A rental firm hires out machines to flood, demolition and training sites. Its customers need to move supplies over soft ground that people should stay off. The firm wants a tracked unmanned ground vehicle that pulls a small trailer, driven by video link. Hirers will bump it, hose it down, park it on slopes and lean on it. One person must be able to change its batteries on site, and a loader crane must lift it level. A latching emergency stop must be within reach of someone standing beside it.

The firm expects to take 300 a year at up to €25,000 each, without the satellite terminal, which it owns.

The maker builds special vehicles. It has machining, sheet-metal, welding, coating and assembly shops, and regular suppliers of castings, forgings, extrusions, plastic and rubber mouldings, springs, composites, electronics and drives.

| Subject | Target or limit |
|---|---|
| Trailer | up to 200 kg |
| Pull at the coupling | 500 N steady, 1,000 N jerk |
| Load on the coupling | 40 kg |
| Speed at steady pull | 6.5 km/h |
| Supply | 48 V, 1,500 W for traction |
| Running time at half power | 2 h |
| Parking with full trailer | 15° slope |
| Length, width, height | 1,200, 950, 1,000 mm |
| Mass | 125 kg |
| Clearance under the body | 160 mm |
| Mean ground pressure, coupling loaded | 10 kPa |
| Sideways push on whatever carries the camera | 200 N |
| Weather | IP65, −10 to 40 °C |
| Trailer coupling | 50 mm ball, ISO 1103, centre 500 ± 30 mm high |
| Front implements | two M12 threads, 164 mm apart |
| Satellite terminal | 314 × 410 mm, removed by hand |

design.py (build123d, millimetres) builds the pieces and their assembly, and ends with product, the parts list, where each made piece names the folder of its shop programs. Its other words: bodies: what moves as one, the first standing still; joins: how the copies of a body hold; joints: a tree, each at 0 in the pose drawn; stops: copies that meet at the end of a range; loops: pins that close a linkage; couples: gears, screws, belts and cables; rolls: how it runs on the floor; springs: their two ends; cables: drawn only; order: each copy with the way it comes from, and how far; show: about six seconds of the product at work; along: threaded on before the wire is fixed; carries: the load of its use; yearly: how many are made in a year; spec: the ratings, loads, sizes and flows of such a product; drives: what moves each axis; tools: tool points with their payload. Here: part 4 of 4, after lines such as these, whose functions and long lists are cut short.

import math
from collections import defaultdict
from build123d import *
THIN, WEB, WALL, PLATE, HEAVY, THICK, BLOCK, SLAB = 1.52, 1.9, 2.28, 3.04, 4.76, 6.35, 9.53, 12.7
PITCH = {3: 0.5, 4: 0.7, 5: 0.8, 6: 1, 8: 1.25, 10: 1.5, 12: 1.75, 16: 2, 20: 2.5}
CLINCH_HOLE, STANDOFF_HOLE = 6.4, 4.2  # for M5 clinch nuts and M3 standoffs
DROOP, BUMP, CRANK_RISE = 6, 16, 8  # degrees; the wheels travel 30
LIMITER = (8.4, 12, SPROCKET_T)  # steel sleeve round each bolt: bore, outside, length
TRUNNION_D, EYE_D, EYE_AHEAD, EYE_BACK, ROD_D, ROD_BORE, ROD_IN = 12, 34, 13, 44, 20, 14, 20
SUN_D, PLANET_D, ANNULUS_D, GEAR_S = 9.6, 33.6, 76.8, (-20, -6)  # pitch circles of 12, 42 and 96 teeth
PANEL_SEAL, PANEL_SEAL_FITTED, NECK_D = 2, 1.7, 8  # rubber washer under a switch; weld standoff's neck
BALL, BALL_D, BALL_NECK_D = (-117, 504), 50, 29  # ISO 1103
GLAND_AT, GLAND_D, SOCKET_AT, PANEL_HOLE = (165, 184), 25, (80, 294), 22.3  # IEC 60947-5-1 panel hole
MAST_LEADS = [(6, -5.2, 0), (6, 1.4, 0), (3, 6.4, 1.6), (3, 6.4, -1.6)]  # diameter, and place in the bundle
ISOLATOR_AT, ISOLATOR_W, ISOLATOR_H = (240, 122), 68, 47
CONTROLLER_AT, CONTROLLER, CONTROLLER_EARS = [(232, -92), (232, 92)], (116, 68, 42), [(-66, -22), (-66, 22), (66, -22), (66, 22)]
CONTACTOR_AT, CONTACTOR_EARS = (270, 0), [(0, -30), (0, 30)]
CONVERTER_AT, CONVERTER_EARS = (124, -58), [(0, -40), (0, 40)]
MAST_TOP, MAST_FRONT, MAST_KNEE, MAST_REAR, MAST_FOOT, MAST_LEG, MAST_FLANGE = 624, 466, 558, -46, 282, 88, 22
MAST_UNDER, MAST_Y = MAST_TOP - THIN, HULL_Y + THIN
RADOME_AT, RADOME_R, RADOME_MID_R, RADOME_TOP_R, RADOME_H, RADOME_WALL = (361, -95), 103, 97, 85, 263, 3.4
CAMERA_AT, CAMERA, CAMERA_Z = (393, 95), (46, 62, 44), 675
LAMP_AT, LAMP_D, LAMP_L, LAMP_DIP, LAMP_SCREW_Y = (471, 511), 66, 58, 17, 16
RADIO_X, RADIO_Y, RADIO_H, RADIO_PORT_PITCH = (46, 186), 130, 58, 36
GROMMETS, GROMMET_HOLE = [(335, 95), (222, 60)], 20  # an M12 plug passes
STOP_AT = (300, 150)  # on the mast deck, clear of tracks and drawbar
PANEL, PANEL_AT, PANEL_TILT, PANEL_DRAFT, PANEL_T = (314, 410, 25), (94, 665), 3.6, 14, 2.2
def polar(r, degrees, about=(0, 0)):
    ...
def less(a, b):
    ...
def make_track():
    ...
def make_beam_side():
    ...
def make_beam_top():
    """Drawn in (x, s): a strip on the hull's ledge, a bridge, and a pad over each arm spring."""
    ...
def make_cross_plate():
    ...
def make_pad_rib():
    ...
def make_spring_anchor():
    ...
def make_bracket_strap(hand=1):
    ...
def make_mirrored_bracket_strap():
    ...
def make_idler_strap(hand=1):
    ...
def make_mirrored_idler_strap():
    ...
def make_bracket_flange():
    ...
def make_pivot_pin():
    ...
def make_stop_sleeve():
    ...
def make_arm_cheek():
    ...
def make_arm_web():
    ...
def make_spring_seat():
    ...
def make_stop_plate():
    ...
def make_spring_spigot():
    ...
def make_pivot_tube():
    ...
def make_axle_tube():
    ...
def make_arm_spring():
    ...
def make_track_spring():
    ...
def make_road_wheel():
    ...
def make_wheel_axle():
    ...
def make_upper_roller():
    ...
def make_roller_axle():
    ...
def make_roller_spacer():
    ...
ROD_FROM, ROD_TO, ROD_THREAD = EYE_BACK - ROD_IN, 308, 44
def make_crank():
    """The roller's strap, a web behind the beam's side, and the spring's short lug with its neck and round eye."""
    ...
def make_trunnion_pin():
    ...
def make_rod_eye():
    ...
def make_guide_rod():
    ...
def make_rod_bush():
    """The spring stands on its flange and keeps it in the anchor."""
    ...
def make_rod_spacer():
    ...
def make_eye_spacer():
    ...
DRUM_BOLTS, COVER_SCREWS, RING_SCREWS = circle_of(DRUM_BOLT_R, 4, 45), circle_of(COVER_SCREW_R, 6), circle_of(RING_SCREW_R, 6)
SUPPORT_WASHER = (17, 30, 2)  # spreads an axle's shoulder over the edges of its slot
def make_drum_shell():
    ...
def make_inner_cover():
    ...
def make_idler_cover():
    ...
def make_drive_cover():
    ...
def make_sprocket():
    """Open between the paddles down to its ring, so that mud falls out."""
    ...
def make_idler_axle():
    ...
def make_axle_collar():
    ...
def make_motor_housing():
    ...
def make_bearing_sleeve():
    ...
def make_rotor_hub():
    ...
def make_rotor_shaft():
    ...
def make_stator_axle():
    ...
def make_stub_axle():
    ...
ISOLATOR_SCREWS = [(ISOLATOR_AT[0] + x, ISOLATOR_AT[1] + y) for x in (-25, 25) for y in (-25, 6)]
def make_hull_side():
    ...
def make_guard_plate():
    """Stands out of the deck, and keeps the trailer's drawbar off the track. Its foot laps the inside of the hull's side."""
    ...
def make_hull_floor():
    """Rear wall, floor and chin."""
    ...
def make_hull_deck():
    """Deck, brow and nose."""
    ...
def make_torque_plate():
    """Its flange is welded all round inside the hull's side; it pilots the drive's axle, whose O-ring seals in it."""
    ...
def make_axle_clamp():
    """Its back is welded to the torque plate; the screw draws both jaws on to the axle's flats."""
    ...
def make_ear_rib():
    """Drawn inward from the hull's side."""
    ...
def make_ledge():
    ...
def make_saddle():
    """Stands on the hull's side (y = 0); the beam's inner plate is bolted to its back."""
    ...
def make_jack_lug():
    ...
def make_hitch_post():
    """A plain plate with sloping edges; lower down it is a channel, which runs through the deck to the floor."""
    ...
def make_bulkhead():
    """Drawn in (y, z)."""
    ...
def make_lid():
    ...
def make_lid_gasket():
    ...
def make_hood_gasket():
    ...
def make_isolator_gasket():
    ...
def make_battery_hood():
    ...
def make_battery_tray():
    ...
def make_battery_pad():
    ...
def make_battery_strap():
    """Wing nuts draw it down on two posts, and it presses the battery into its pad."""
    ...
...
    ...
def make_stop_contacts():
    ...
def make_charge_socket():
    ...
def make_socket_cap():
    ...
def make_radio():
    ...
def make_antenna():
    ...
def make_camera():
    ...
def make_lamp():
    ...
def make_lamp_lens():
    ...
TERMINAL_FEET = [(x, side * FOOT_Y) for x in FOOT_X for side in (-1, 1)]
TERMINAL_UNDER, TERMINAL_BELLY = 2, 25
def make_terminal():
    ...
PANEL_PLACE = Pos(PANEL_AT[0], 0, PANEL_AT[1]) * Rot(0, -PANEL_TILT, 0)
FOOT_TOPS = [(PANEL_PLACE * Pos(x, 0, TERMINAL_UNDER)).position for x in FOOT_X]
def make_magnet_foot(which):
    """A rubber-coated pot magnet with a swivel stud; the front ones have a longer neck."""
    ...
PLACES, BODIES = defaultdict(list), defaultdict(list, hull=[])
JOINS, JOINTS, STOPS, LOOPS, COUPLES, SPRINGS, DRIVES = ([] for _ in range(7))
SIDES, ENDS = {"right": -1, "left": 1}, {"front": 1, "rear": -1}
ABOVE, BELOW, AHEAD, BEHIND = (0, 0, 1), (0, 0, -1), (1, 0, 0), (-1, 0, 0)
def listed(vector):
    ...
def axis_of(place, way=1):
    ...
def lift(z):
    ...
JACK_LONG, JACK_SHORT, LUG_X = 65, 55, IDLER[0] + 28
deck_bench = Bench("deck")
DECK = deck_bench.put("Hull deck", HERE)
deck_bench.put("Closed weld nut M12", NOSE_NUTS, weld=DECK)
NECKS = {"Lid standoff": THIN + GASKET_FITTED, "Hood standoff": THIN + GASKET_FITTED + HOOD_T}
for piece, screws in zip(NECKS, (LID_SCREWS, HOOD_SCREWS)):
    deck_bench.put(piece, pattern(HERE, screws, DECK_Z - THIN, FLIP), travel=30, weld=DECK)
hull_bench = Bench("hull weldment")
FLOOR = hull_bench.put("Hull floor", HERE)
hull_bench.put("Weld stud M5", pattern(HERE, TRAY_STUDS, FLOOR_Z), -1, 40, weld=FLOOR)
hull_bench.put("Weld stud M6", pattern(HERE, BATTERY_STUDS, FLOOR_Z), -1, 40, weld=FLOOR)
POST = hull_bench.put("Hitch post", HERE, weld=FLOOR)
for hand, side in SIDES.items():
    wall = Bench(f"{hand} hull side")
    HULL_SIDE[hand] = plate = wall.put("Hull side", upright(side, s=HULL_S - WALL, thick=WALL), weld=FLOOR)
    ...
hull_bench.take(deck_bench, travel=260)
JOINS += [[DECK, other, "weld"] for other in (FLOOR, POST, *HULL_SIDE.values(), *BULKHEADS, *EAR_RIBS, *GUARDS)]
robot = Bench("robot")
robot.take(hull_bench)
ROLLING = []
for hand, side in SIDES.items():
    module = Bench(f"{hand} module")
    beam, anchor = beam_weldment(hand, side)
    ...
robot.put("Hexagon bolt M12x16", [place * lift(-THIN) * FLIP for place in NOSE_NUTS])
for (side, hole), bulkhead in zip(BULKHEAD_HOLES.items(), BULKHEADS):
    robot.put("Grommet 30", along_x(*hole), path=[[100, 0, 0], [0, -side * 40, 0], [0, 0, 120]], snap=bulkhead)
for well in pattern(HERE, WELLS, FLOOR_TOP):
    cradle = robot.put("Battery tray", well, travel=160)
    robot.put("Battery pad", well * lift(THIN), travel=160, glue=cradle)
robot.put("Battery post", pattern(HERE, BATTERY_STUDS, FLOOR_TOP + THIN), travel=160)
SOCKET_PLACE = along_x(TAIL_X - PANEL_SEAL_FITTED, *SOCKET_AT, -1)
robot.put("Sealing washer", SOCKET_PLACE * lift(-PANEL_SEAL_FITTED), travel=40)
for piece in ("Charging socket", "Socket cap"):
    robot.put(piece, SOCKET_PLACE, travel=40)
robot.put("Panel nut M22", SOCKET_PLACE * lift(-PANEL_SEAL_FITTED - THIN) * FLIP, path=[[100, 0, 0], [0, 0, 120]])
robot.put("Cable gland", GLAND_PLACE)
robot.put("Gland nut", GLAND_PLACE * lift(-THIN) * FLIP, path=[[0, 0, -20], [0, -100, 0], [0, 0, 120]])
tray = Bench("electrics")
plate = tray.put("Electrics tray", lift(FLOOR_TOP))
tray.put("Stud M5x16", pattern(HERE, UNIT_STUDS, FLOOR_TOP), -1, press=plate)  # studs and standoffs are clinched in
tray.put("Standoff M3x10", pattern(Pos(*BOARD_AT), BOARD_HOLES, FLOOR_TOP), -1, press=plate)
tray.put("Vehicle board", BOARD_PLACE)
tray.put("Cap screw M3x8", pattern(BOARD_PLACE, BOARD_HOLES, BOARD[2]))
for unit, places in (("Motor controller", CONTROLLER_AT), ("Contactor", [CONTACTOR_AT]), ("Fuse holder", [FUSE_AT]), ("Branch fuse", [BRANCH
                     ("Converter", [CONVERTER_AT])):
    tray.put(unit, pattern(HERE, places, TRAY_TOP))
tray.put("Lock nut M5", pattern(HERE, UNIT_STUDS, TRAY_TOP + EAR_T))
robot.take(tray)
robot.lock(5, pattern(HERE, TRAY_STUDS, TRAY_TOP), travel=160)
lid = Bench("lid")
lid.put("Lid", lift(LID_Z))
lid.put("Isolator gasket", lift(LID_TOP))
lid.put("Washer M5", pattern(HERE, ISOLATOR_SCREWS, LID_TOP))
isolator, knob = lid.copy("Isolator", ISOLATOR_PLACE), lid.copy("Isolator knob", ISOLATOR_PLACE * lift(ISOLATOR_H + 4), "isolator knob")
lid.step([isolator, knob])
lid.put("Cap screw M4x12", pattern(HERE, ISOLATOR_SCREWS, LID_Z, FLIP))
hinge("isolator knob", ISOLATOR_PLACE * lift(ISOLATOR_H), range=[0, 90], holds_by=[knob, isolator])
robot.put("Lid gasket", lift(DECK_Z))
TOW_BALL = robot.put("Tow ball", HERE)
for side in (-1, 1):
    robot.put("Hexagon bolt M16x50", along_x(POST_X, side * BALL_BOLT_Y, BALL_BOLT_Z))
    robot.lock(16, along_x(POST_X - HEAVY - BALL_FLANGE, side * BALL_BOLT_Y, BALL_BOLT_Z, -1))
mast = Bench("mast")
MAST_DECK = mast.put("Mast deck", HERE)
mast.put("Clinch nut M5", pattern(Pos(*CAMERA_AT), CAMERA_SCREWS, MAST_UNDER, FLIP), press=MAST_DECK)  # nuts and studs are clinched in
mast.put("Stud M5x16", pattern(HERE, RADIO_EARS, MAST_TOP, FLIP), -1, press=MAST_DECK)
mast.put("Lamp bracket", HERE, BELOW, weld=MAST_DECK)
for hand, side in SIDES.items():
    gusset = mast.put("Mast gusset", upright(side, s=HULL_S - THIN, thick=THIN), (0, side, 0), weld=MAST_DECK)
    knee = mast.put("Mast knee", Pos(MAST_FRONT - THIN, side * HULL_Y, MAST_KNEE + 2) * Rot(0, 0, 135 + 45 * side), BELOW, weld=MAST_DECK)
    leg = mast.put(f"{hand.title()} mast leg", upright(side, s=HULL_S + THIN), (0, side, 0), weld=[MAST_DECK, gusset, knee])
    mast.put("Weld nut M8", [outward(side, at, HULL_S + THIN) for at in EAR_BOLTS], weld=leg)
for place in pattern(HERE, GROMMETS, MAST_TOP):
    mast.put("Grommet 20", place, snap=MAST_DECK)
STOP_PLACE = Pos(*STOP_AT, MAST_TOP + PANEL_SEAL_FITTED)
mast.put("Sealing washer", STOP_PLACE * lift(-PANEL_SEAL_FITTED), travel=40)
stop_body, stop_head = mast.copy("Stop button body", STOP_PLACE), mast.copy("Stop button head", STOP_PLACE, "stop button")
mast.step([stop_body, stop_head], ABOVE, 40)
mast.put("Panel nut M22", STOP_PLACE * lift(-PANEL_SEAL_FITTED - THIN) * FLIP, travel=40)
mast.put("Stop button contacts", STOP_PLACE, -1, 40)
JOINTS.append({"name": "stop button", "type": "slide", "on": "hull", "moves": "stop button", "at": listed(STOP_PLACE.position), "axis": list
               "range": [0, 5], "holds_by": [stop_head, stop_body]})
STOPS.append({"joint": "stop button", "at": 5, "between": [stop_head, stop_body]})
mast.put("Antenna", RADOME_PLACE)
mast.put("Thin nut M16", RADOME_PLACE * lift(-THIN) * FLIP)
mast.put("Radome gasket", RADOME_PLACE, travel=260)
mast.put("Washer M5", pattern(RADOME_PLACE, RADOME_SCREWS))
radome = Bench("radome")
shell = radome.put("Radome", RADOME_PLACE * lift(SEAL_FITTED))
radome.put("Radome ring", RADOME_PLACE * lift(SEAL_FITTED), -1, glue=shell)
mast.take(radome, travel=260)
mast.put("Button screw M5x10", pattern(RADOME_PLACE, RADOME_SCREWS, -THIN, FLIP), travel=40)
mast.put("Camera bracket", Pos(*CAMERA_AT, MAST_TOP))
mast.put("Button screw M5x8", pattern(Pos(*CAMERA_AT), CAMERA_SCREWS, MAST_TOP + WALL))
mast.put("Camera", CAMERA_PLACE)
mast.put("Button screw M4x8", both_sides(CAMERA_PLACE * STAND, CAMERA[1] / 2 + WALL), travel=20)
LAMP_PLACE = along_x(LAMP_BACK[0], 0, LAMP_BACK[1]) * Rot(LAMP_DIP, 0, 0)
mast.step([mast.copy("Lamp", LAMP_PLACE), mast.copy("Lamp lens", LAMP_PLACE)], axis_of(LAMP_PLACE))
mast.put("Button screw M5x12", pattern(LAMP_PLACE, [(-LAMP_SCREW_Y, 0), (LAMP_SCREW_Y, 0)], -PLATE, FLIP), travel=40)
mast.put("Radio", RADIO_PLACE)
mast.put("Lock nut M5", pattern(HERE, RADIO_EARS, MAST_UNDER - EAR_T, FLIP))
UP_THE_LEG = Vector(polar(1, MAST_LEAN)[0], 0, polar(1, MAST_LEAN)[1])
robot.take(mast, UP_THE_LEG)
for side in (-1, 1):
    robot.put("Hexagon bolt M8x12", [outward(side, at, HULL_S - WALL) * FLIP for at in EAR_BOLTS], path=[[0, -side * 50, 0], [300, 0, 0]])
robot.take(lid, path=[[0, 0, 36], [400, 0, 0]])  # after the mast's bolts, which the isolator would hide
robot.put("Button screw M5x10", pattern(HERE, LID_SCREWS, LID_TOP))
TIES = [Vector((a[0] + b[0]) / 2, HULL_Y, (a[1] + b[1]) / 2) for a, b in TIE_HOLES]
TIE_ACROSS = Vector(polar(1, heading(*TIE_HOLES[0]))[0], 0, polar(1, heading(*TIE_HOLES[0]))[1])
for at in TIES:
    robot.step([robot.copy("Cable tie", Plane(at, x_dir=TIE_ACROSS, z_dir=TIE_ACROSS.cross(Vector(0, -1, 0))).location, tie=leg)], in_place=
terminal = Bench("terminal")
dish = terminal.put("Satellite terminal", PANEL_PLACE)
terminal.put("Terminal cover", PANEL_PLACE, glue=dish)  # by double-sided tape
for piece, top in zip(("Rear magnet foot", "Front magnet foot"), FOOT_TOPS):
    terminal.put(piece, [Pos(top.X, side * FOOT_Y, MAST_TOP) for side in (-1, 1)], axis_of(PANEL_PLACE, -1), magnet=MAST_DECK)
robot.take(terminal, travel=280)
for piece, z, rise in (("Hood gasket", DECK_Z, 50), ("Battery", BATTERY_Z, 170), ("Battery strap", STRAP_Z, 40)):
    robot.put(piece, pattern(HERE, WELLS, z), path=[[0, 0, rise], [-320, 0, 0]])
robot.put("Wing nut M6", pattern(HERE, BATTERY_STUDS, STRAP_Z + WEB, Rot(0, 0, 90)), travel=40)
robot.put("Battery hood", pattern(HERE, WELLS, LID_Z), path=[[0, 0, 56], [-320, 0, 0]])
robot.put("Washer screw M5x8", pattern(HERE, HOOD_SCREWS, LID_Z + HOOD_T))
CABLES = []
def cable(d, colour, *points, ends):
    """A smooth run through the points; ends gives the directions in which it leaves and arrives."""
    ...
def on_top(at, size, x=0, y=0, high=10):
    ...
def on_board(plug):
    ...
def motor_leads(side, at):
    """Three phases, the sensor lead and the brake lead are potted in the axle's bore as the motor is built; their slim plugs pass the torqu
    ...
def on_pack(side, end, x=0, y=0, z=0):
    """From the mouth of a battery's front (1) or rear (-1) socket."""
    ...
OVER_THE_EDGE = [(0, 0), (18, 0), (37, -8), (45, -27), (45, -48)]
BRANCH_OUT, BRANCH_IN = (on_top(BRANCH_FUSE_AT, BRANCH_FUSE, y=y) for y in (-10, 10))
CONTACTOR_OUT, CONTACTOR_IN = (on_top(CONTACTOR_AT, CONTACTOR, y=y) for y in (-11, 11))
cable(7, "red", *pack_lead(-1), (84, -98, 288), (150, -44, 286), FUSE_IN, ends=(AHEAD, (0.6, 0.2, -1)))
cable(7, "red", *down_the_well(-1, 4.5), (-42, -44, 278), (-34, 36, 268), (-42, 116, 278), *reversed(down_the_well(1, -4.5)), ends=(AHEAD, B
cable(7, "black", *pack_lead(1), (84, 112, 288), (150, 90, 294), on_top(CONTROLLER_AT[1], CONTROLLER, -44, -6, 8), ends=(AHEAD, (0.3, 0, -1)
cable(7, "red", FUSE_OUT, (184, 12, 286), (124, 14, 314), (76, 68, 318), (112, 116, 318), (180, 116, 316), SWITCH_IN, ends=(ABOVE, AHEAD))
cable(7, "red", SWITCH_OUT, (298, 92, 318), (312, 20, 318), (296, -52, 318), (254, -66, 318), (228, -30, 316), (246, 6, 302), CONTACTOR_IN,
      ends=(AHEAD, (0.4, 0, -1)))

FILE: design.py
cable(6, "red", CONTACTOR_IN, BRANCH_IN, ends=((-1, 0.2, 0.1), (0, -0.1, -1)))
for side, at in zip((-1, 1), CONTROLLER_AT):
    cable(6, "red", CONTACTOR_OUT, (225, -17 + side * 12, 286), (196, side * 58, 284), on_top(at, CONTROLLER, -44, -side * 20, 8),
          ends=((-1, 0, 0.5), (0, side * 0.3, -1)))
    motor_leads(side, at)
    x, y, z = on_board("right CAN" if side < 0 else "left CAN")
    cable(4, "grey", (x, y, z), (x + 8, y, 264), (172, side * 100, 282), on_top(at, CONTROLLER, -44, side * 20, 8), ends=(ABOVE, BELOW))
for d, colour, x, y, z in ((7, "black", -40, 4, 302), (3, "yellow", -39, 13, 312)):  # minus link and torque-off loop
    cable(d, colour, on_top(CONTROLLER_AT[0], CONTROLLER, x, -y, 8), (200, -66 - y, z), (204, 0, z + 4), (200, 66 + y, z),
          on_top(CONTROLLER_AT[1], CONTROLLER, x, y, 8), ends=(ABOVE, BELOW))
cable(3, "red", BRANCH_OUT, (216, -34, 268), (156, -66, 276), on_top(CONVERTER_AT, CONVERTER, 6, -18), ends=(ABOVE, BELOW))
cable(3, "black", on_top(CONTROLLER_AT[0], CONTROLLER, -48, -11, 8), (164, -88, 290), (128, -80, 272), on_top(CONVERTER_AT, CONVERTER, -6, -18),
      ends=(ABOVE, BELOW))
cable(5, "black", on_top(CONVERTER_AT, CONVERTER, 7, 18), (124, -14, 274), (*on_board("supply")[:2], 251), on_board("supply"), ends=(ABOVE, BELOW))
cable(4, "grey", on_board("contactor"), (on_board("contactor")[0] + 18, 10, 260), (228, 0, 260), (CONTACTOR_AT[0] - CONTACTOR[0] / 2, 0, 252),
      ends=(ABOVE, AHEAD))
CHARGE = (SOCKET_PLACE * lift(-20)).position
for side, way in ((1, [(-273, SOCKET_AT[0], 302)]), (-1, [(-268, 62, 282), (-268, -10, 256), (-272, -108, 256), (-270, -148, 288)])):
    cable(5, "black", CHARGE, *way, *[on_pack(side, -1, x, z=z) for x, z in reversed(OVER_THE_EDGE)], ends=(AHEAD, AHEAD))

RADIO_PORTS = [(RADIO_X[1] + 10, y, MAST_UNDER - RADIO_H + 20) for y in (RADIO_PORT_PITCH * (k - 2.5) for k in range(6))]


def up_the_leg(across, out):
    """Through the gland and up inside the left leg, at that place in the bundle."""
    x, y = GLAND_AT[0] + across, GLAND_AT[1] + out
    bend = [polar(32 - across, angle, (GLAND_AT[0] + 32, 366)) for angle in (180, 135, 90)]
    tied = [tie + TIE_ACROSS * across + UP_THE_LEG * along + Vector(0, out - 3.1, 0) for tie, spots in zip(TIES, ((-3, 8), (-16, 0, 8))) for along in spots]
    return [(x + across, y - 18 + 4 * out, 282), *[(x, y, z) for z in (311, 323, 359)], *[(at_x, y, z) for at_x, z in bend],
            (258 + across, y - 2, 399 - across), (298 + across, y + 13, 410 - across), *tied]


for (d, across, out), start, port in zip(MAST_LEADS, ([on_top(CONVERTER_AT, CONVERTER, -7, 18), (106, 0, 278), (108, 100, 272)],
                                                      [on_board("mast"), (126, 108, 254)]), (5, 4)):
    cable(d, "black", *start, *up_the_leg(across, out), (402 + across, 188, 536 - across), (376 + 2 * across, 146, 578 - across),
          (306, RADIO_PORTS[port][1] + 2 * across + 34, 568), RADIO_PORTS[port], ends=(ABOVE, BEHIND))
for (d, across, out), start in zip(MAST_LEADS[2:], ([on_top(CONTROLLER_AT[1], CONTROLLER, -48, 13, 8), (180, 126, 280)],
                                                    [on_board("stop"), (102, 46, 252), (140, 118, 244)])):
    x, y = STOP_AT[0], STOP_AT[1] + 4 * out
    cable(d, "black", *start, *up_the_leg(across, out), (408, 188 + 2 * out, 518 - 2 * out), (380, 164 + 3 * out, 532), (322, y + 2, 546),
          (x, y, STOP_PLACE.position.Z - 47), ends=(ABOVE, ABOVE))
cable(5, "black", RADIO_PORTS[0], (320, -90, 576), (*RADOME_AT, MAST_TOP - 18), ends=(AHEAD, ABOVE))
cable(5, "black", RADIO_PORTS[1], (330, -20, 558), listed((LAMP_PLACE * lift(-25)).position), listed(LAMP_PLACE.position), ends=(AHEAD, axis_of(LAMP_PLACE)))
cable(6, "black", RADIO_PORTS[2], (230, 0, 582), (230, 42, 596), (*GROMMETS[1], 618), (*GROMMETS[1], 632), listed((PANEL_PLACE * Pos(118, 60, -3)).position),
      ends=(AHEAD, (-0.4, 0, 1)))
cable(4, "black", RADIO_PORTS[3], (250, 46, 551), (296, 50, 485), (350, 50, 448), (388, 50, 493), (372, 52, 529), (346, 76, 572), (*GROMMETS[0], 618),
      (*GROMMETS[0], 646), (CAMERA_AT[0] - CAMERA[0] / 2, CAMERA_AT[1], CAMERA_Z), ends=(AHEAD, AHEAD))


# ---------------------------------------------------------------- pieces

GREEN, GREY, BLACK, ZINC, ANODISED = "#3d4c3c paint", "#3a3c40 paint", "black paint", "zinc steel", "black anodised"
FRAME, MILD, C45, ALLOY, SHEET_ALLOY = "structural steel S355", "mild steel S235", "steel C45", "aluminium 6061-T6", "aluminium 5052-H32"
MADE = {
    (FRAME, GREEN): ["Hull deck", "Hull floor", "Hitch post", "Bulkhead", "Hull side", "Torque plate", "Axle clamp", "Ear rib", "Jack lug", "Saddle", "Ledge",
                     "Beam top", "Beam side", "Cross plate", "Pad rib", "Spring anchor", "Spring spigot", "Bracket strap", "Mirrored bracket strap",
                     "Idler strap", "Mirrored idler strap", "Bracket flange", "Pivot tube", "Axle tube", "Arm cheek", "Arm web", "Spring seat", "Stop plate",
                     "Crank", "Mast deck", "Mast knee", "Lamp bracket", "Right mast leg", "Left mast leg", "Guard plate"],
    (FRAME, GREY): ["Mast gusset"],
    ("PA6-GF30", "black plastic"): ["Sprocket"],
    ("acetal (POM)", "black plastic"): ["Rod bush"],
    (FRAME, BLACK): ["Camera bracket"],
    (MILD, BLACK): ["Rod eye"],
    (MILD, ZINC): ["Guide rod", "Rod spacer", "Eye spacer", "Roller spacer", "Axle collar"],
    (FRAME, ZINC): ["Battery strap"],
    (C45, ZINC): ["Pivot pin", "Trunnion pin", "Wheel axle", "Roller axle", "Idler axle", "Stator axle", "Stub axle"],
    (C45, "blackened steel"): ["Rotor shaft", "Bearing sleeve"],
    ("spring steel", "#c81446 paint"): ["Track spring"],
    ("spring steel", BLACK): ["Arm spring"],
    (ALLOY, "aluminium"): ["Road wheel", "Upper roller", "Rotor hub"],
    (ALLOY, ANODISED): ["Drum shell", "Inner cover", "Idler cover", "Drive cover", "Motor housing"],
    (SHEET_ALLOY, GREEN): ["Lid"],
    (SHEET_ALLOY, "aluminium"): ["Electrics tray", "Battery tray", "Radome ring"],
    ("foam", "black rubber"): ["Lid gasket", "Hood gasket", "Isolator gasket", "Radome gasket", "Battery pad"],  # closed-cell EPDM
    ("rubber PU", "black rubber"): ["Stop sleeve"],  # 90 Shore A
    ("ASA", "#2c3a30 plastic"): ["Battery hood"],
    ("ASA", "#3d4c3c plastic"): ["Terminal cover"],
    ("ASA", "#1c1e20 plastic"): ["Radome"],
    ("FR4", "green plastic"): ["Vehicle board"],
}
PIECES = {name: {"folder": name.lower().replace(" ", "_"), "material": material, "finish": finish} for (material, finish), names in MADE.items()
          for name in names}


def thread(male, d, start, end, pitch=None, at=(0, 0)):
    return {"male": male, "d": d, "pitch": pitch or PITCH[d], "from": [*at, start], "to": [*at, end]}


def unit(name, material, finish, grams, **more):
    return {"bought": name, "material": material, "finish": finish, "grams": grams, **more}


def flange_bolt(d, long, grams):
    return unit(f"hex flange bolt M{d} x {long}, class 8.8, zinc plated, DIN 6921", "steel, class 8.8", ZINC, grams,
                threads=[thread(True, d, -2 * PITCH[d], -long)])


def foot_stud(which):
    top = Pos(0, 0, FOOT_TOPS[which].Z - MAST_TOP) * Rot(0, -PANEL_TILT, 0)
    return {"male": True, "d": 6, "pitch": PITCH[6], "from": listed(top.position), "to": listed((top * lift(9)).position)}


PIECES["Guide rod"]["threads"] = [thread(True, ROD_D, ROD_FROM, EYE_BACK + 6), thread(True, ROD_D, ROD_TO - ROD_THREAD, ROD_TO)]
PIECES["Rod eye"]["threads"] = [thread(False, ROD_D, EYE_BACK, ROD_FROM - 2)]

STANDARDS = {"Cap screw": "ISO4762", "Button screw": "ISO7380", "Countersunk screw": "ISO10642", "Hexagon bolt": "ISO4017", "Jack screw": "ISO4017",
             "Lock nut": "ISO7040", "Thin nut": "ISO4035", "Washer": "ISO7089", "Stud": "STUD", "Standoff": "STANDOFF", "Clinch nut": "CLINCH",
             "O-ring": "ORING", "Wing nut": "DIN315"}
for name in PLACES:
    kind, _, size = name.rpartition(" ")
    if kind in STANDARDS:
        PIECES[name] = {"bought": f"{STANDARDS[kind]} {size}"}
    elif name.endswith(("inner ring", "outer ring")):
        PIECES[name] = {"bought": f"BEARING {name.split()[1]}"}

MOTOR = "frameless brushless motor 115 x 25, 48 V 15 A, 4.3 N m, class F, with winding thermistor, Hall and terminal board"
GEAR_SET = "planetary gear set 8:1, ring 95, 80 N m, greased"
BRAKE = "twin-disc spring-applied brake 65 x 24, 8 N m, 12 V 10 W"
STOP_BUTTON = "emergency stop button 22 mm, 40 mm head, twist release, 2 NC in a sealed block, IP67"
ISOLATOR = "battery isolator switch 60 V 150 A, surface mounted, M8 studs on an insulating block, with boots"
LAMP = "infrared lamp 850 nm, 12 V 12 W, IP67"
GLAND = "nylon cable gland M25 with a slit seal for four leads and locknut, IP68"
SOCKET = "keyed panel socket 22 mm with screw cap, 4 shrouded poles, 60 V 15 A, IP67"
PIECES |= {
    "Flange bolt M8x25": flange_bolt(8, 25, 18.7), "Flange bolt M10x20": flange_bolt(10, 20, 27.6),
    **{f"Weld nut M{d}": unit(f"hexagon weld nut M{d}, DIN 929", MILD, GREEN, grams, threads=[thread(False, d, -WELD_NUT[d][2], WELD_NUT[d][1])])
       for d, grams in ((8, 5.3), (10, 9.6))},
    **{f"Weld stud M{d}": unit(f"weld stud M{d} x {WELD_STUD[d][2]} with head and ring projection, DIN 34817, plain steel", MILD, "steel", grams,
                               threads=[thread(True, d, THIN, WELD_STUD[d][2])]) for d, grams in ((5, 3.8), (6, 4.8))},
    **{piece: unit(f"closed-end weld standoff M5, neck {NECK_D} x {neck:.1f}", MILD, GREEN, 6.3, threads=[thread(False, 5, -neck, CLOSED_NUT[5][2] - neck)])
       for piece, neck in NECKS.items()},
    "Closed weld nut M12": unit("closed-end weld nut M12", MILD, GREEN, 31, threads=[thread(False, 12, 0, CLOSED_NUT[12][2])]),
    "Bonded seal M4": unit("bonded seal M4, 4.1 x 7 x 1, nitrile lip", "steel", ZINC, 0.15),
    "Sealing washer": unit("flat sealing washer 22 x 29 x 2, EPDM", "rubber EPDM", "black rubber", 0.7),
    "Large washer M10": unit("large washer M10, 30 x 2.5, zinc plated, ISO 7093", "steel", ZINC, 12.2),
    "Washer screw M5x8": unit("button screw M5 x 8 with captive 15 mm washer, zinc plated", "steel, class 8.8", ZINC, 3.3, threads=[thread(True, 5, 0, -7)]),
    "Tall nut M8": unit("hexagon nut M8, 1.5 d high, DIN 6330, zinc plated", "steel", ZINC, 9, threads=[thread(False, 8, 0, TALL_NUT_H)]),
    "Support washer": unit("hardened flat washer 17 x 30 x 2, zinc plated", "steel", ZINC, 7.5),
    "Compression limiter M8": unit("knurled compression limiter for M8, 8.4 x 12 x 4, zinc plated", "steel", ZINC, 1.8),
    "Battery post": unit("hexagon standoff M6 x 150, male and female, aluminium", "aluminium", "aluminium", 35,
                         threads=[thread(False, 6, 0, POST_THREAD), thread(True, 6, BATTERY_POST_L, BATTERY_POST_L + POST_THREAD)]),
    "Circlip 32": unit("bore circlip DIN 472 32 x 1.2, groove 33.7 x 1.3", "spring steel", "blackened steel", 2.28, flexible=True),
    "Circlip 40": unit("bore circlip DIN 472 40 x 1.75, groove 42.5 x 1.85", "spring steel", "blackened steel", 4.97, flexible=True),
    "Flanged bush": unit("flanged plain bush 16 x 18 x 12, flange 24, plastic", "filled pa6 with solid lubricant", "dark grey plastic", 1.22),
    "Shaft seal": unit("rotary shaft seal 25 x 40 x 7, type AS, nbr", "rubber NBR", "black rubber", 11.8),
    "Cable tie": unit("cable tie 3.6 x 140, nylon, 180 N", "pa66", "black plastic", 0.71, flexible=True),
    "Grommet 30": unit("rubber grommet for a 30 mm hole, 30 x 24, 2 mm panel", "rubber", "black rubber", 4.22, flexible=True),
    "Grommet 20": unit("rubber grommet for a 20 mm hole, 20 x 15, 1.5 mm panel", "rubber", "black rubber", 1.8, flexible=True),
    "Blanking plug": unit("closed sealing grommet for a 20 mm hole, 1.5 mm panel, IP67", "rubber EPDM", "black rubber", 1.5, flexible=True),
    "Cable gland": unit(GLAND, "pa6", "black plastic", 18, threads=[thread(True, GLAND_D, 0, -9, 1.5)]),
    "Gland nut": unit(GLAND, "pa6", "black plastic", 4, threads=[thread(False, GLAND_D, 0, 6, 1.5)]),
    "Track": unit("endless rubber track 180 x 66.8 x 36, inner drive lugs, aramid cords", "rubber", "#47484b rubber", 7500, flexible=True),
    "Stator stack": unit(MOTOR, "laminated silicon steel", "steel", 548.6),
    "Stator windings": unit(MOTOR, "copper", "copper", 370),
    "Hall board": unit(MOTOR, "FR4", "green plastic", 5.2),
    "Magnet ring": unit(MOTOR, "steel", "nickel", 367),
    "Brake body": unit(BRAKE, "steel", ZINC, 440),
    "Brake disc": unit(BRAKE, "steel", "blackened steel", 60),
    "Sun gear": unit(GEAR_SET, "case-hardening steel 16MnCr5", "steel", 25),
    "Planet gear": unit(GEAR_SET, "case-hardening steel 16MnCr5", "steel", 85),
    "Planet carrier": unit(GEAR_SET, "steel", "steel", 250),
    "Ring gear": unit(GEAR_SET, "alloy steel 42CrMo4", "steel", 260, threads=[thread(False, 4, *reversed(GEAR_S), at=listed(at)) for at in RING_SCREWS]),
    "Tow ball": unit("flanged swan-neck tow ball 50 mm, ISO 1103", "forged steel", BLACK, 2600),
    "Battery": unit("lithium battery 24 V 40 Ah for use in series, cased, with lifting loops, fuse, protection board and guarded charging port", "ABS",
                    "dark grey plastic", 7000),
    "Motor controller": unit("brushless motor controller 48 V 50 A, Hall, thermistor and safe torque-off inputs, CAN", "aluminium", ANODISED, 420),
    "Contactor": unit("DC contactor 60 V 100 A with precharge, coil 12 V 2 W", "pa6", "black plastic", 190),
    "Fuse holder": unit("bolt-down fuse 80 V 80 A in holder", "pa6", "black plastic", 60),
    "Branch fuse": unit("bolt-down fuse 80 V 5 A in holder", "pa6", "black plastic", 25),
    "Converter": unit("DC converter 48 V to 12 V 10 A, fused on both sides", "aluminium", "aluminium", 170),
    "Isolator": unit(ISOLATOR, "pa6", "dark grey plastic", 190, threads=[thread(False, 4, 0, 10, at=less(at, ISOLATOR_AT)) for at in ISOLATOR_SCREWS]),
    "Isolator knob": unit(ISOLATOR, "pa6", "#d01848 plastic", 25),
    "Stop button body": unit(STOP_BUTTON, "pa6", "black plastic", 14, threads=[thread(True, 22, -13, -0.5, 1.5)]),
    "Stop button head": unit(STOP_BUTTON, "pa6", "red plastic", 14),
    "Stop button contacts": unit(STOP_BUTTON, "pa6", "grey plastic", 28),
    "Panel nut M22": unit("panel nut M22 x 1.5", "pa6", "grey plastic", 4, threads=[thread(False, 22, 0, 6, 1.5)]),
    "Charging socket": unit(SOCKET, "pa6", "black plastic", 22, threads=[thread(True, 22, -20, -0.5, 1.5), thread(True, 26, 4, 14, 1.5)]),
    "Socket cap": unit(SOCKET, "pa6", "black plastic", 4, threads=[thread(False, 26, 4, 14, 1.5)]),
    "Radio": unit("data radio with router and video encoder 12 V 25 W, IP67", "aluminium", ANODISED, 1100),
    "Antenna": unit("omnidirectional antenna 2.4 GHz with stud mount", "PC", "grey plastic", 190, threads=[thread(True, 16, 0, -18)]),
    "Camera": unit("driving camera 12 V 3 W, IP68", "aluminium", BLACK, 160, threads=[
        {"male": False, "d": 4, "pitch": PITCH[4], "from": [0, side * CAMERA[1] / 2, 0], "to": [0, side * (CAMERA[1] / 2 - 8), 0]} for side in (-1, 1)]),
    "Lamp": unit(LAMP, "aluminium", "#2c3a30 paint", 230, threads=[thread(False, 5, 0, 10, at=(side * LAMP_SCREW_Y, 0)) for side in (-1, 1)]),
    "Lamp lens": unit(LAMP, "PC", "#d878b4 plastic", 10),
    "Satellite terminal": unit("flat satellite terminal 12 V 40 W, IP67", "PC", "dark grey plastic", 1700,
                               threads=[thread(False, 6, TERMINAL_UNDER, TERMINAL_UNDER + 11, at=at) for at in TERMINAL_FEET]),
    **{piece: unit(f"rubber-coated pot magnet 72 mm, 250 N, swivel stud M6, {neck} neck", "steel", "black rubber", 130, threads=[foot_stud(which)])
       for which, (piece, neck) in enumerate((("Rear magnet foot", "short"), ("Front magnet foot", "long")))},
}


def copies(name, piece):
    return [place * piece for place in PLACES[name]]


def both(**joints):
    return {f"{hand} {joint.replace('_', ' ')}": value for joint, value in joints.items() for hand in SIDES}


if __name__ == "__main__":
    assembly = Compound(children=[
        *copies("Hull deck", make_hull_deck()),  # Hull deck
        *copies("Hull floor", make_hull_floor()),  # Hull floor
        *copies("Hitch post", make_hitch_post()),  # Hitch post
        *copies("Hull side", make_hull_side()),  # Hull side
        *copies("Guard plate", make_guard_plate()),  # Guard plate
        *copies("Torque plate", make_torque_plate()),  # Torque plate
        *copies("Axle clamp", make_axle_clamp()),  # Axle clamp
        *copies("Ear rib", make_ear_rib()),  # Ear rib
        *copies("Jack lug", make_jack_lug()),  # Jack lug
        *copies("Saddle", make_saddle()),  # Saddle
        *copies("Ledge", make_ledge()),  # Ledge
        *copies("Bulkhead", make_bulkhead()),  # Bulkhead
        *copies("Beam top", make_beam_top()),  # Beam top
        *copies("Spring spigot", make_spring_spigot()),  # Spring spigot
        *copies("Beam side", make_beam_side()),  # Beam side
        *copies("Cross plate", make_cross_plate()),  # Cross plate
        *copies("Pad rib", make_pad_rib()),  # Pad rib
        *copies("Spring anchor", make_spring_anchor()),  # Spring anchor
        *copies("Pivot tube", make_pivot_tube()),  # Pivot tube
        *copies("Crank", make_crank()),  # Crank
        *copies("Pivot pin", make_pivot_pin()),  # Pivot pin
        *copies("Rod eye", make_rod_eye()),  # Rod eye
        *copies("Guide rod", make_guide_rod()),  # Guide rod
        *copies("Rod bush", make_rod_bush()),  # Rod bush
        *copies("Rod spacer", make_rod_spacer()),  # Rod spacer
        *copies("Track spring", make_track_spring()),  # Track spring
        *copies("Trunnion pin", make_trunnion_pin()),  # Trunnion pin
        *copies("Eye spacer", make_eye_spacer()),  # Eye spacer
        *copies("Roller spacer", make_roller_spacer()),  # Roller spacer
        *copies("Upper roller", make_upper_roller()),  # Upper roller
        *copies("Roller axle", make_roller_axle()),  # Roller axle
        *copies("Stop sleeve", make_stop_sleeve()),  # Stop sleeve
        *copies("Arm cheek", make_arm_cheek()),  # Arm cheek
        *copies("Axle tube", make_axle_tube()),  # Axle tube
        *copies("Arm web", make_arm_web()),  # Arm web
        *copies("Spring seat", make_spring_seat()),  # Spring seat
        *copies("Stop plate", make_stop_plate()),  # Stop plate
        *copies("Arm spring", make_arm_spring()),  # Arm spring
        *copies("Wheel axle", make_wheel_axle()),  # Wheel axle
        *copies("Road wheel", make_road_wheel()),  # Road wheel
        *copies("Rotor shaft", make_rotor_shaft()),  # Rotor shaft
        *copies("Rotor hub", make_rotor_hub()),  # Rotor hub
        *copies("Motor housing", make_motor_housing()),  # Motor housing
        *copies("Bearing sleeve", make_bearing_sleeve()),  # Bearing sleeve
        *copies("Stator axle", make_stator_axle()),  # Stator axle
        *copies("Stub axle", make_stub_axle()),  # Stub axle
        *copies("Drum shell", make_drum_shell()),  # Drum shell
        *copies("Drive cover", make_drive_cover()),  # Drive cover
        *copies("Sprocket", make_sprocket()),  # Sprocket
        *copies("Inner cover", make_inner_cover()),  # Inner cover
        *copies("Mirrored bracket strap", make_mirrored_bracket_strap()),  # Mirrored bracket strap
        *copies("Bracket flange", make_bracket_flange()),  # Bracket flange
        *copies("Idler axle", make_idler_axle()),  # Idler axle
        *copies("Idler cover", make_idler_cover()),  # Idler cover
        *copies("Idler strap", make_idler_strap()),  # Idler strap
        *copies("Mirrored idler strap", make_mirrored_idler_strap()),  # Mirrored idler strap
        *copies("Bracket strap", make_bracket_strap()),  # Bracket strap
        *copies("Axle collar", make_axle_collar()),  # Axle collar
        *copies("Battery tray", make_battery_tray()),  # Battery tray
        *copies("Battery pad", make_battery_pad()),  # Battery pad
        *copies("Electrics tray", make_electrics_tray()),  # Electrics tray
        *copies("Vehicle board", make_vehicle_board()),  # Vehicle board
        *copies("Lid", make_lid()),  # Lid
        *copies("Isolator gasket", make_isolator_gasket()),  # Isolator gasket
        *copies("Lid gasket", make_lid_gasket()),  # Lid gasket
        *copies("Mast deck", make_mast_deck()),  # Mast deck
        *copies("Lamp bracket", make_lamp_bracket()),  # Lamp bracket
        *copies("Mast gusset", make_mast_gusset()),  # Mast gusset
        *copies("Mast knee", make_mast_knee()),  # Mast knee
        *copies("Right mast leg", make_right_mast_leg()),  # Right mast leg
        *copies("Left mast leg", make_left_mast_leg()),  # Left mast leg
        *copies("Radome gasket", make_radome_gasket()),  # Radome gasket
        *copies("Radome", make_radome()),  # Radome
        *copies("Radome ring", make_radome_ring()),  # Radome ring
        *copies("Camera bracket", make_camera_bracket()),  # Camera bracket
        *copies("Terminal cover", make_terminal_cover()),  # Terminal cover
        *copies("Hood gasket", make_hood_gasket()),  # Hood gasket
        *copies("Battery strap", make_battery_strap()),  # Battery strap
        *copies("Battery hood", make_battery_hood()),  # Battery hood
        *copies("Closed weld nut M12", make_closed_nut(12)),  # Closed weld nut M12
        *copies("Lid standoff", make_closed_nut(5, NECKS["Lid standoff"])),  # Lid standoff
        *copies("Hood standoff", make_closed_nut(5, NECKS["Hood standoff"])),  # Hood standoff
        *copies("Weld stud M5", make_weld_stud(5)),  # Weld stud M5
        *copies("Weld stud M6", make_weld_stud(6)),  # Weld stud M6
        *copies("Weld nut M10", make_weld_nut(10)),  # Weld nut M10
        *copies("Flanged bush", make_flanged_bush()),  # Flanged bush
        *copies("Flange bolt M10x20", make_flange_bolt(10, 20)),  # Flange bolt M10x20
        *copies("Large washer M10", ring(*LARGE_WASHER[10])),  # Large washer M10
        *copies("Cap screw M8x16", make_cap_screw(8, 16)),  # Cap screw M8x16
        *copies("Thin nut M20", make_thin_nut(20)),  # Thin nut M20
        *copies("Bearing 6201 inner ring", make_inner_ring(6201)),  # Bearing 6201 inner ring
        *copies("Bearing 6201 outer ring", make_outer_ring(6201)),  # Bearing 6201 outer ring
        *copies("Circlip 32", make_circlip(32)),  # Circlip 32
        *copies("Washer M12", ring(*WASHER[12])),  # Washer M12
        *copies("Lock nut M12", make_lock_nut(12)),  # Lock nut M12
        *copies("Bearing 6203 inner ring", make_inner_ring(6203)),  # Bearing 6203 inner ring
        *copies("Bearing 6203 outer ring", make_outer_ring(6203)),  # Bearing 6203 outer ring
        *copies("Circlip 40", make_circlip(40)),  # Circlip 40
        *copies("Magnet ring", make_magnet_ring()),  # Magnet ring
        *copies("Bearing 6902 inner ring", make_inner_ring(6902)),  # Bearing 6902 inner ring
        *copies("Bearing 6902 outer ring", make_outer_ring(6902)),  # Bearing 6902 outer ring
        *copies("Stator stack", make_stator_stack()),  # Stator stack
        *copies("Stator windings", make_stator_windings()),  # Stator windings
        *copies("Hall board", make_hall_board()),  # Hall board
        *copies("Brake body", make_brake_body()),  # Brake body
        *copies("Brake disc", make_brake_disc()),  # Brake disc
        *copies("Cap screw M3x25", make_cap_screw(3, 25)),  # Cap screw M3x25
        *copies("Countersunk screw M3x10", make_countersunk_screw(3, 10)),  # Countersunk screw M3x10
        *copies("Sun gear", make_sun_gear()),  # Sun gear
        *copies("Ring gear", make_ring_gear()),  # Ring gear
        *copies("Planet gear", make_planet_gear()),  # Planet gear
        *copies("Planet carrier", make_planet_carrier()),  # Planet carrier
        *copies("Countersunk screw M6x40", make_countersunk_screw(6, 40)),  # Countersunk screw M6x40
        *copies("Bearing 6005 inner ring", make_inner_ring(6005)),  # Bearing 6005 inner ring
        *copies("Bearing 6005 outer ring", make_outer_ring(6005)),  # Bearing 6005 outer ring
        *copies("Shaft seal", make_shaft_seal()),  # Shaft seal

        *copies("O-ring 100x2", make_o_ring(100)),  # O-ring 100x2
        *copies("Flange bolt M8x25", make_flange_bolt(8, 25)),  # Flange bolt M8x25
        *copies("O-ring 122x2", make_o_ring(122)),  # O-ring 122x2
        *copies("Button screw M5x12", make_button_screw(5, 12)),  # Button screw M5x12
        *copies("Bonded seal M4", ring(*BONDED_SEAL)),  # Bonded seal M4
        *copies("Cap screw M4x25", make_cap_screw(4, 25)),  # Cap screw M4x25
        *copies("Compression limiter M8", ring(*LIMITER)),  # Compression limiter M8
        *copies("O-ring 22x2", make_o_ring(22)),  # O-ring 22x2
        *copies("Support washer", ring(*SUPPORT_WASHER)),  # Support washer
        *copies("Cap screw M8x25", make_cap_screw(8, 25)),  # Cap screw M8x25
        *copies("Blanking plug", make_blanking_plug()),  # Blanking plug
        *copies("Washer M16", ring(*WASHER[16])),  # Washer M16
        *copies("Lock nut M16", make_lock_nut(16)),  # Lock nut M16
        *copies("Weld nut M8", make_weld_nut(8)),  # Weld nut M8
        *copies("Jack screw M8x65", make_hex_bolt(8, JACK_LONG)),  # Jack screw M8x65
        *copies("Tall nut M8", nut(8, HEXAGON[8][0], TALL_NUT_H)),  # Tall nut M8
        *copies("Thin nut M8", make_thin_nut(8)),  # Thin nut M8
        *copies("Jack screw M8x55", make_hex_bolt(8, 55)),  # Jack screw M8x55
        *copies("Track", make_track()),  # Track
        *copies("Hexagon bolt M12x16", make_hex_bolt(12, 16)),  # Hexagon bolt M12x16
        *copies("Grommet 30", make_grommet(30)),  # Grommet 30
        *copies("Sealing washer", ring(22, 29, PANEL_SEAL)),  # Sealing washer
        *copies("Stop button body", make_stop_body()),  # Stop button body
        *copies("Stop button head", make_stop_head()),  # Stop button head
        *copies("Charging socket", make_charge_socket()),  # Charging socket
        *copies("Socket cap", make_socket_cap()),  # Socket cap
        *copies("Panel nut M22", ring(22, 29, 6)),  # Panel nut M22
        *copies("Stop button contacts", make_stop_contacts()),  # Stop button contacts
        *copies("Cable gland", make_gland()),  # Cable gland
        *copies("Gland nut", nut(GLAND_D, 32, 6)),  # Gland nut
        *copies("Stud M5x16", make_stud(5, 16)),  # Stud M5x16
        *copies("Standoff M3x10", ring(3, STANDOFF_HOLE, STANDOFF_H)),  # Standoff M3x10
        *copies("Cap screw M3x8", make_cap_screw(3, 8)),  # Cap screw M3x8
        *copies("Motor controller", make_motor_controller()),  # Motor controller
        *copies("Contactor", make_contactor()),  # Contactor
        *copies("Fuse holder", make_fuse_holder()),  # Fuse holder
        *copies("Branch fuse", make_branch_fuse()),  # Branch fuse
        *copies("Converter", make_converter()),  # Converter
        *copies("Lock nut M5", make_lock_nut(5)),  # Lock nut M5
        *copies("Washer M5", ring(*WASHER[5])),  # Washer M5
        *copies("Isolator", make_isolator()),  # Isolator
        *copies("Isolator knob", make_isolator_knob()),  # Isolator knob
        *copies("Cap screw M4x12", make_cap_screw(4, 12)),  # Cap screw M4x12
        *copies("Button screw M5x10", make_button_screw(5, 10)),  # Button screw M5x10
        *copies("Tow ball", make_tow_ball()),  # Tow ball
        *copies("Hexagon bolt M16x50", make_hex_bolt(16, 50)),  # Hexagon bolt M16x50
        *copies("Clinch nut M5", make_clinch_nut()),  # Clinch nut M5
        *copies("Grommet 20", make_grommet(GROMMET_HOLE)),  # Grommet 20
        *copies("Antenna", make_antenna()),  # Antenna
        *copies("Thin nut M16", make_thin_nut(16)),  # Thin nut M16
        *copies("Button screw M5x8", make_button_screw(5, 8)),  # Button screw M5x8
        *copies("Camera", make_camera()),  # Camera
        *copies("Button screw M4x8", make_button_screw(4, 8)),  # Button screw M4x8
        *copies("Lamp", make_lamp()),  # Lamp
        *copies("Lamp lens", make_lamp_lens()),  # Lamp lens
        *copies("Radio", make_radio()),  # Radio
        *copies("Hexagon bolt M8x12", make_hex_bolt(8, 12)),  # Hexagon bolt M8x12
        *copies("Cable tie", make_cable_tie()),  # Cable tie
        *copies("Satellite terminal", make_terminal()),  # Satellite terminal
        *copies("Rear magnet foot", make_magnet_foot(0)),  # Rear magnet foot
        *copies("Front magnet foot", make_magnet_foot(1)),  # Front magnet foot
        *copies("Battery", make_battery()),  # Battery
        *copies("Battery post", make_battery_post()),  # Battery post
        *copies("Wing nut M6", make_wing_nut()),  # Wing nut M6
        *copies("Washer screw M5x8", make_washer_screw(5, 8)),  # Washer screw M5x8
    ])

product = {
    "name": "Tracked towing robot",
    "yearly": 300,
    "pieces": PIECES,
    "bodies": dict(BODIES),
    # Welds are MIG, made in jigs that pin the holes in line, and run all round the hull; nuts, studs and standoffs are projection welded
    # Screws without a lock nut or a jam nut, and the guide rods, are set with liquid thread locker; a pin's two screws hold against each other
    "joins": JOINS,
    "joints": JOINTS,
    "stops": STOPS,
    "loops": LOOPS,
    "couples": COUPLES,
    "springs": SPRINGS,
    # The road wheels run on the tracks, which alone touch the ground; each track has its own drive, and their difference steers
    "rolls": {"along": list(AHEAD), "wheels": ROLLING, "driven_by": ROLLING[0][0]},
    # Through 8:1 on the 106 mm pitch radius the two drives pull 620 N rated at 6.5 km/h, and the two brakes hold 1200 N.
    "drives": DRIVES,
    "tools": [{"on": TOW_BALL, "at": [BALL[0], 0, BALL[1]], "payload_kg": 40}],
    "carries": [{"on": [TOW_BALL], "newtons": 400}],
    # Rails: 48 V, 80 A from two 24 V batteries in series through fuse and isolator, whose two leads have slack for lifting the lid;
    # 12 V, 10 A from the converter, which is fed through the 5 A branch fuse; 3.3 V, 0.2 A on the vehicle board.
    # Motors: 48 V through the contactor to a controller each, 15 A rated and 37 A peak, by three 4 mm2 leads in the axle's bore.
    # Hall sensors and winding thermistor: to their controller by the grey lead in the same bore; it lowers the current from 120 C.
    # Both controllers hang on the board's CAN bus.
    # Brakes: 12 V, 0.8 A each from low-side switches on the board, by the brown lead. Contactor coil: 12 V, 0.2 A from a third.
    # Stop button: one contact lies in the 12 V feed of contactor coil and brakes, so it cuts the drives and sets the brakes;
    # the other opens the safe torque-off loop of both controllers by a lead of its own.
    # Radio: 12 V, 7 A from the converter and CAN from the board, by two leads through the gland.
    # Antenna, camera, lamp and satellite terminal: one lead each from the radio, which switches the lamp.
    # Charging socket: two poles to each battery's own port, which is fused and stays dead until it senses the charger.
    # The harness goes in with its units, and has a keyed plug or a ring terminal at each end; a lead of several cores is drawn as one
    "cables": CABLES,
    "order": robot.steps,
    "show": [
        {"move": both(drive=180), "seconds": 1.4},
        {"move": both(drive=280, front_arm=BUMP, tensioner=2), "seconds": 0.7, "steady": True},
        {"move": both(drive=380, front_arm=0, rear_arm=BUMP), "seconds": 0.7, "steady": True},
        {"move": both(drive=480, rear_arm=0, tensioner=0), "seconds": 0.8},
        {"move": both(drive=0), "seconds": 2.4},
    ],
    "spec": {
        "grams": 98500,
        "volts": 48, "watts": 1500, "ip": 65, "run_hours": 2,  # watts at the rated pull; hours at half of it
        # The trailer's jerk, which hitch and hull must bear; the steady pull on the ball is 500 N
        "loads": [{"on": TOW_BALL, "newtons": 1000, "way": list(BEHIND), "at": [BALL[0], 0, BALL[1]]}],
    },
}
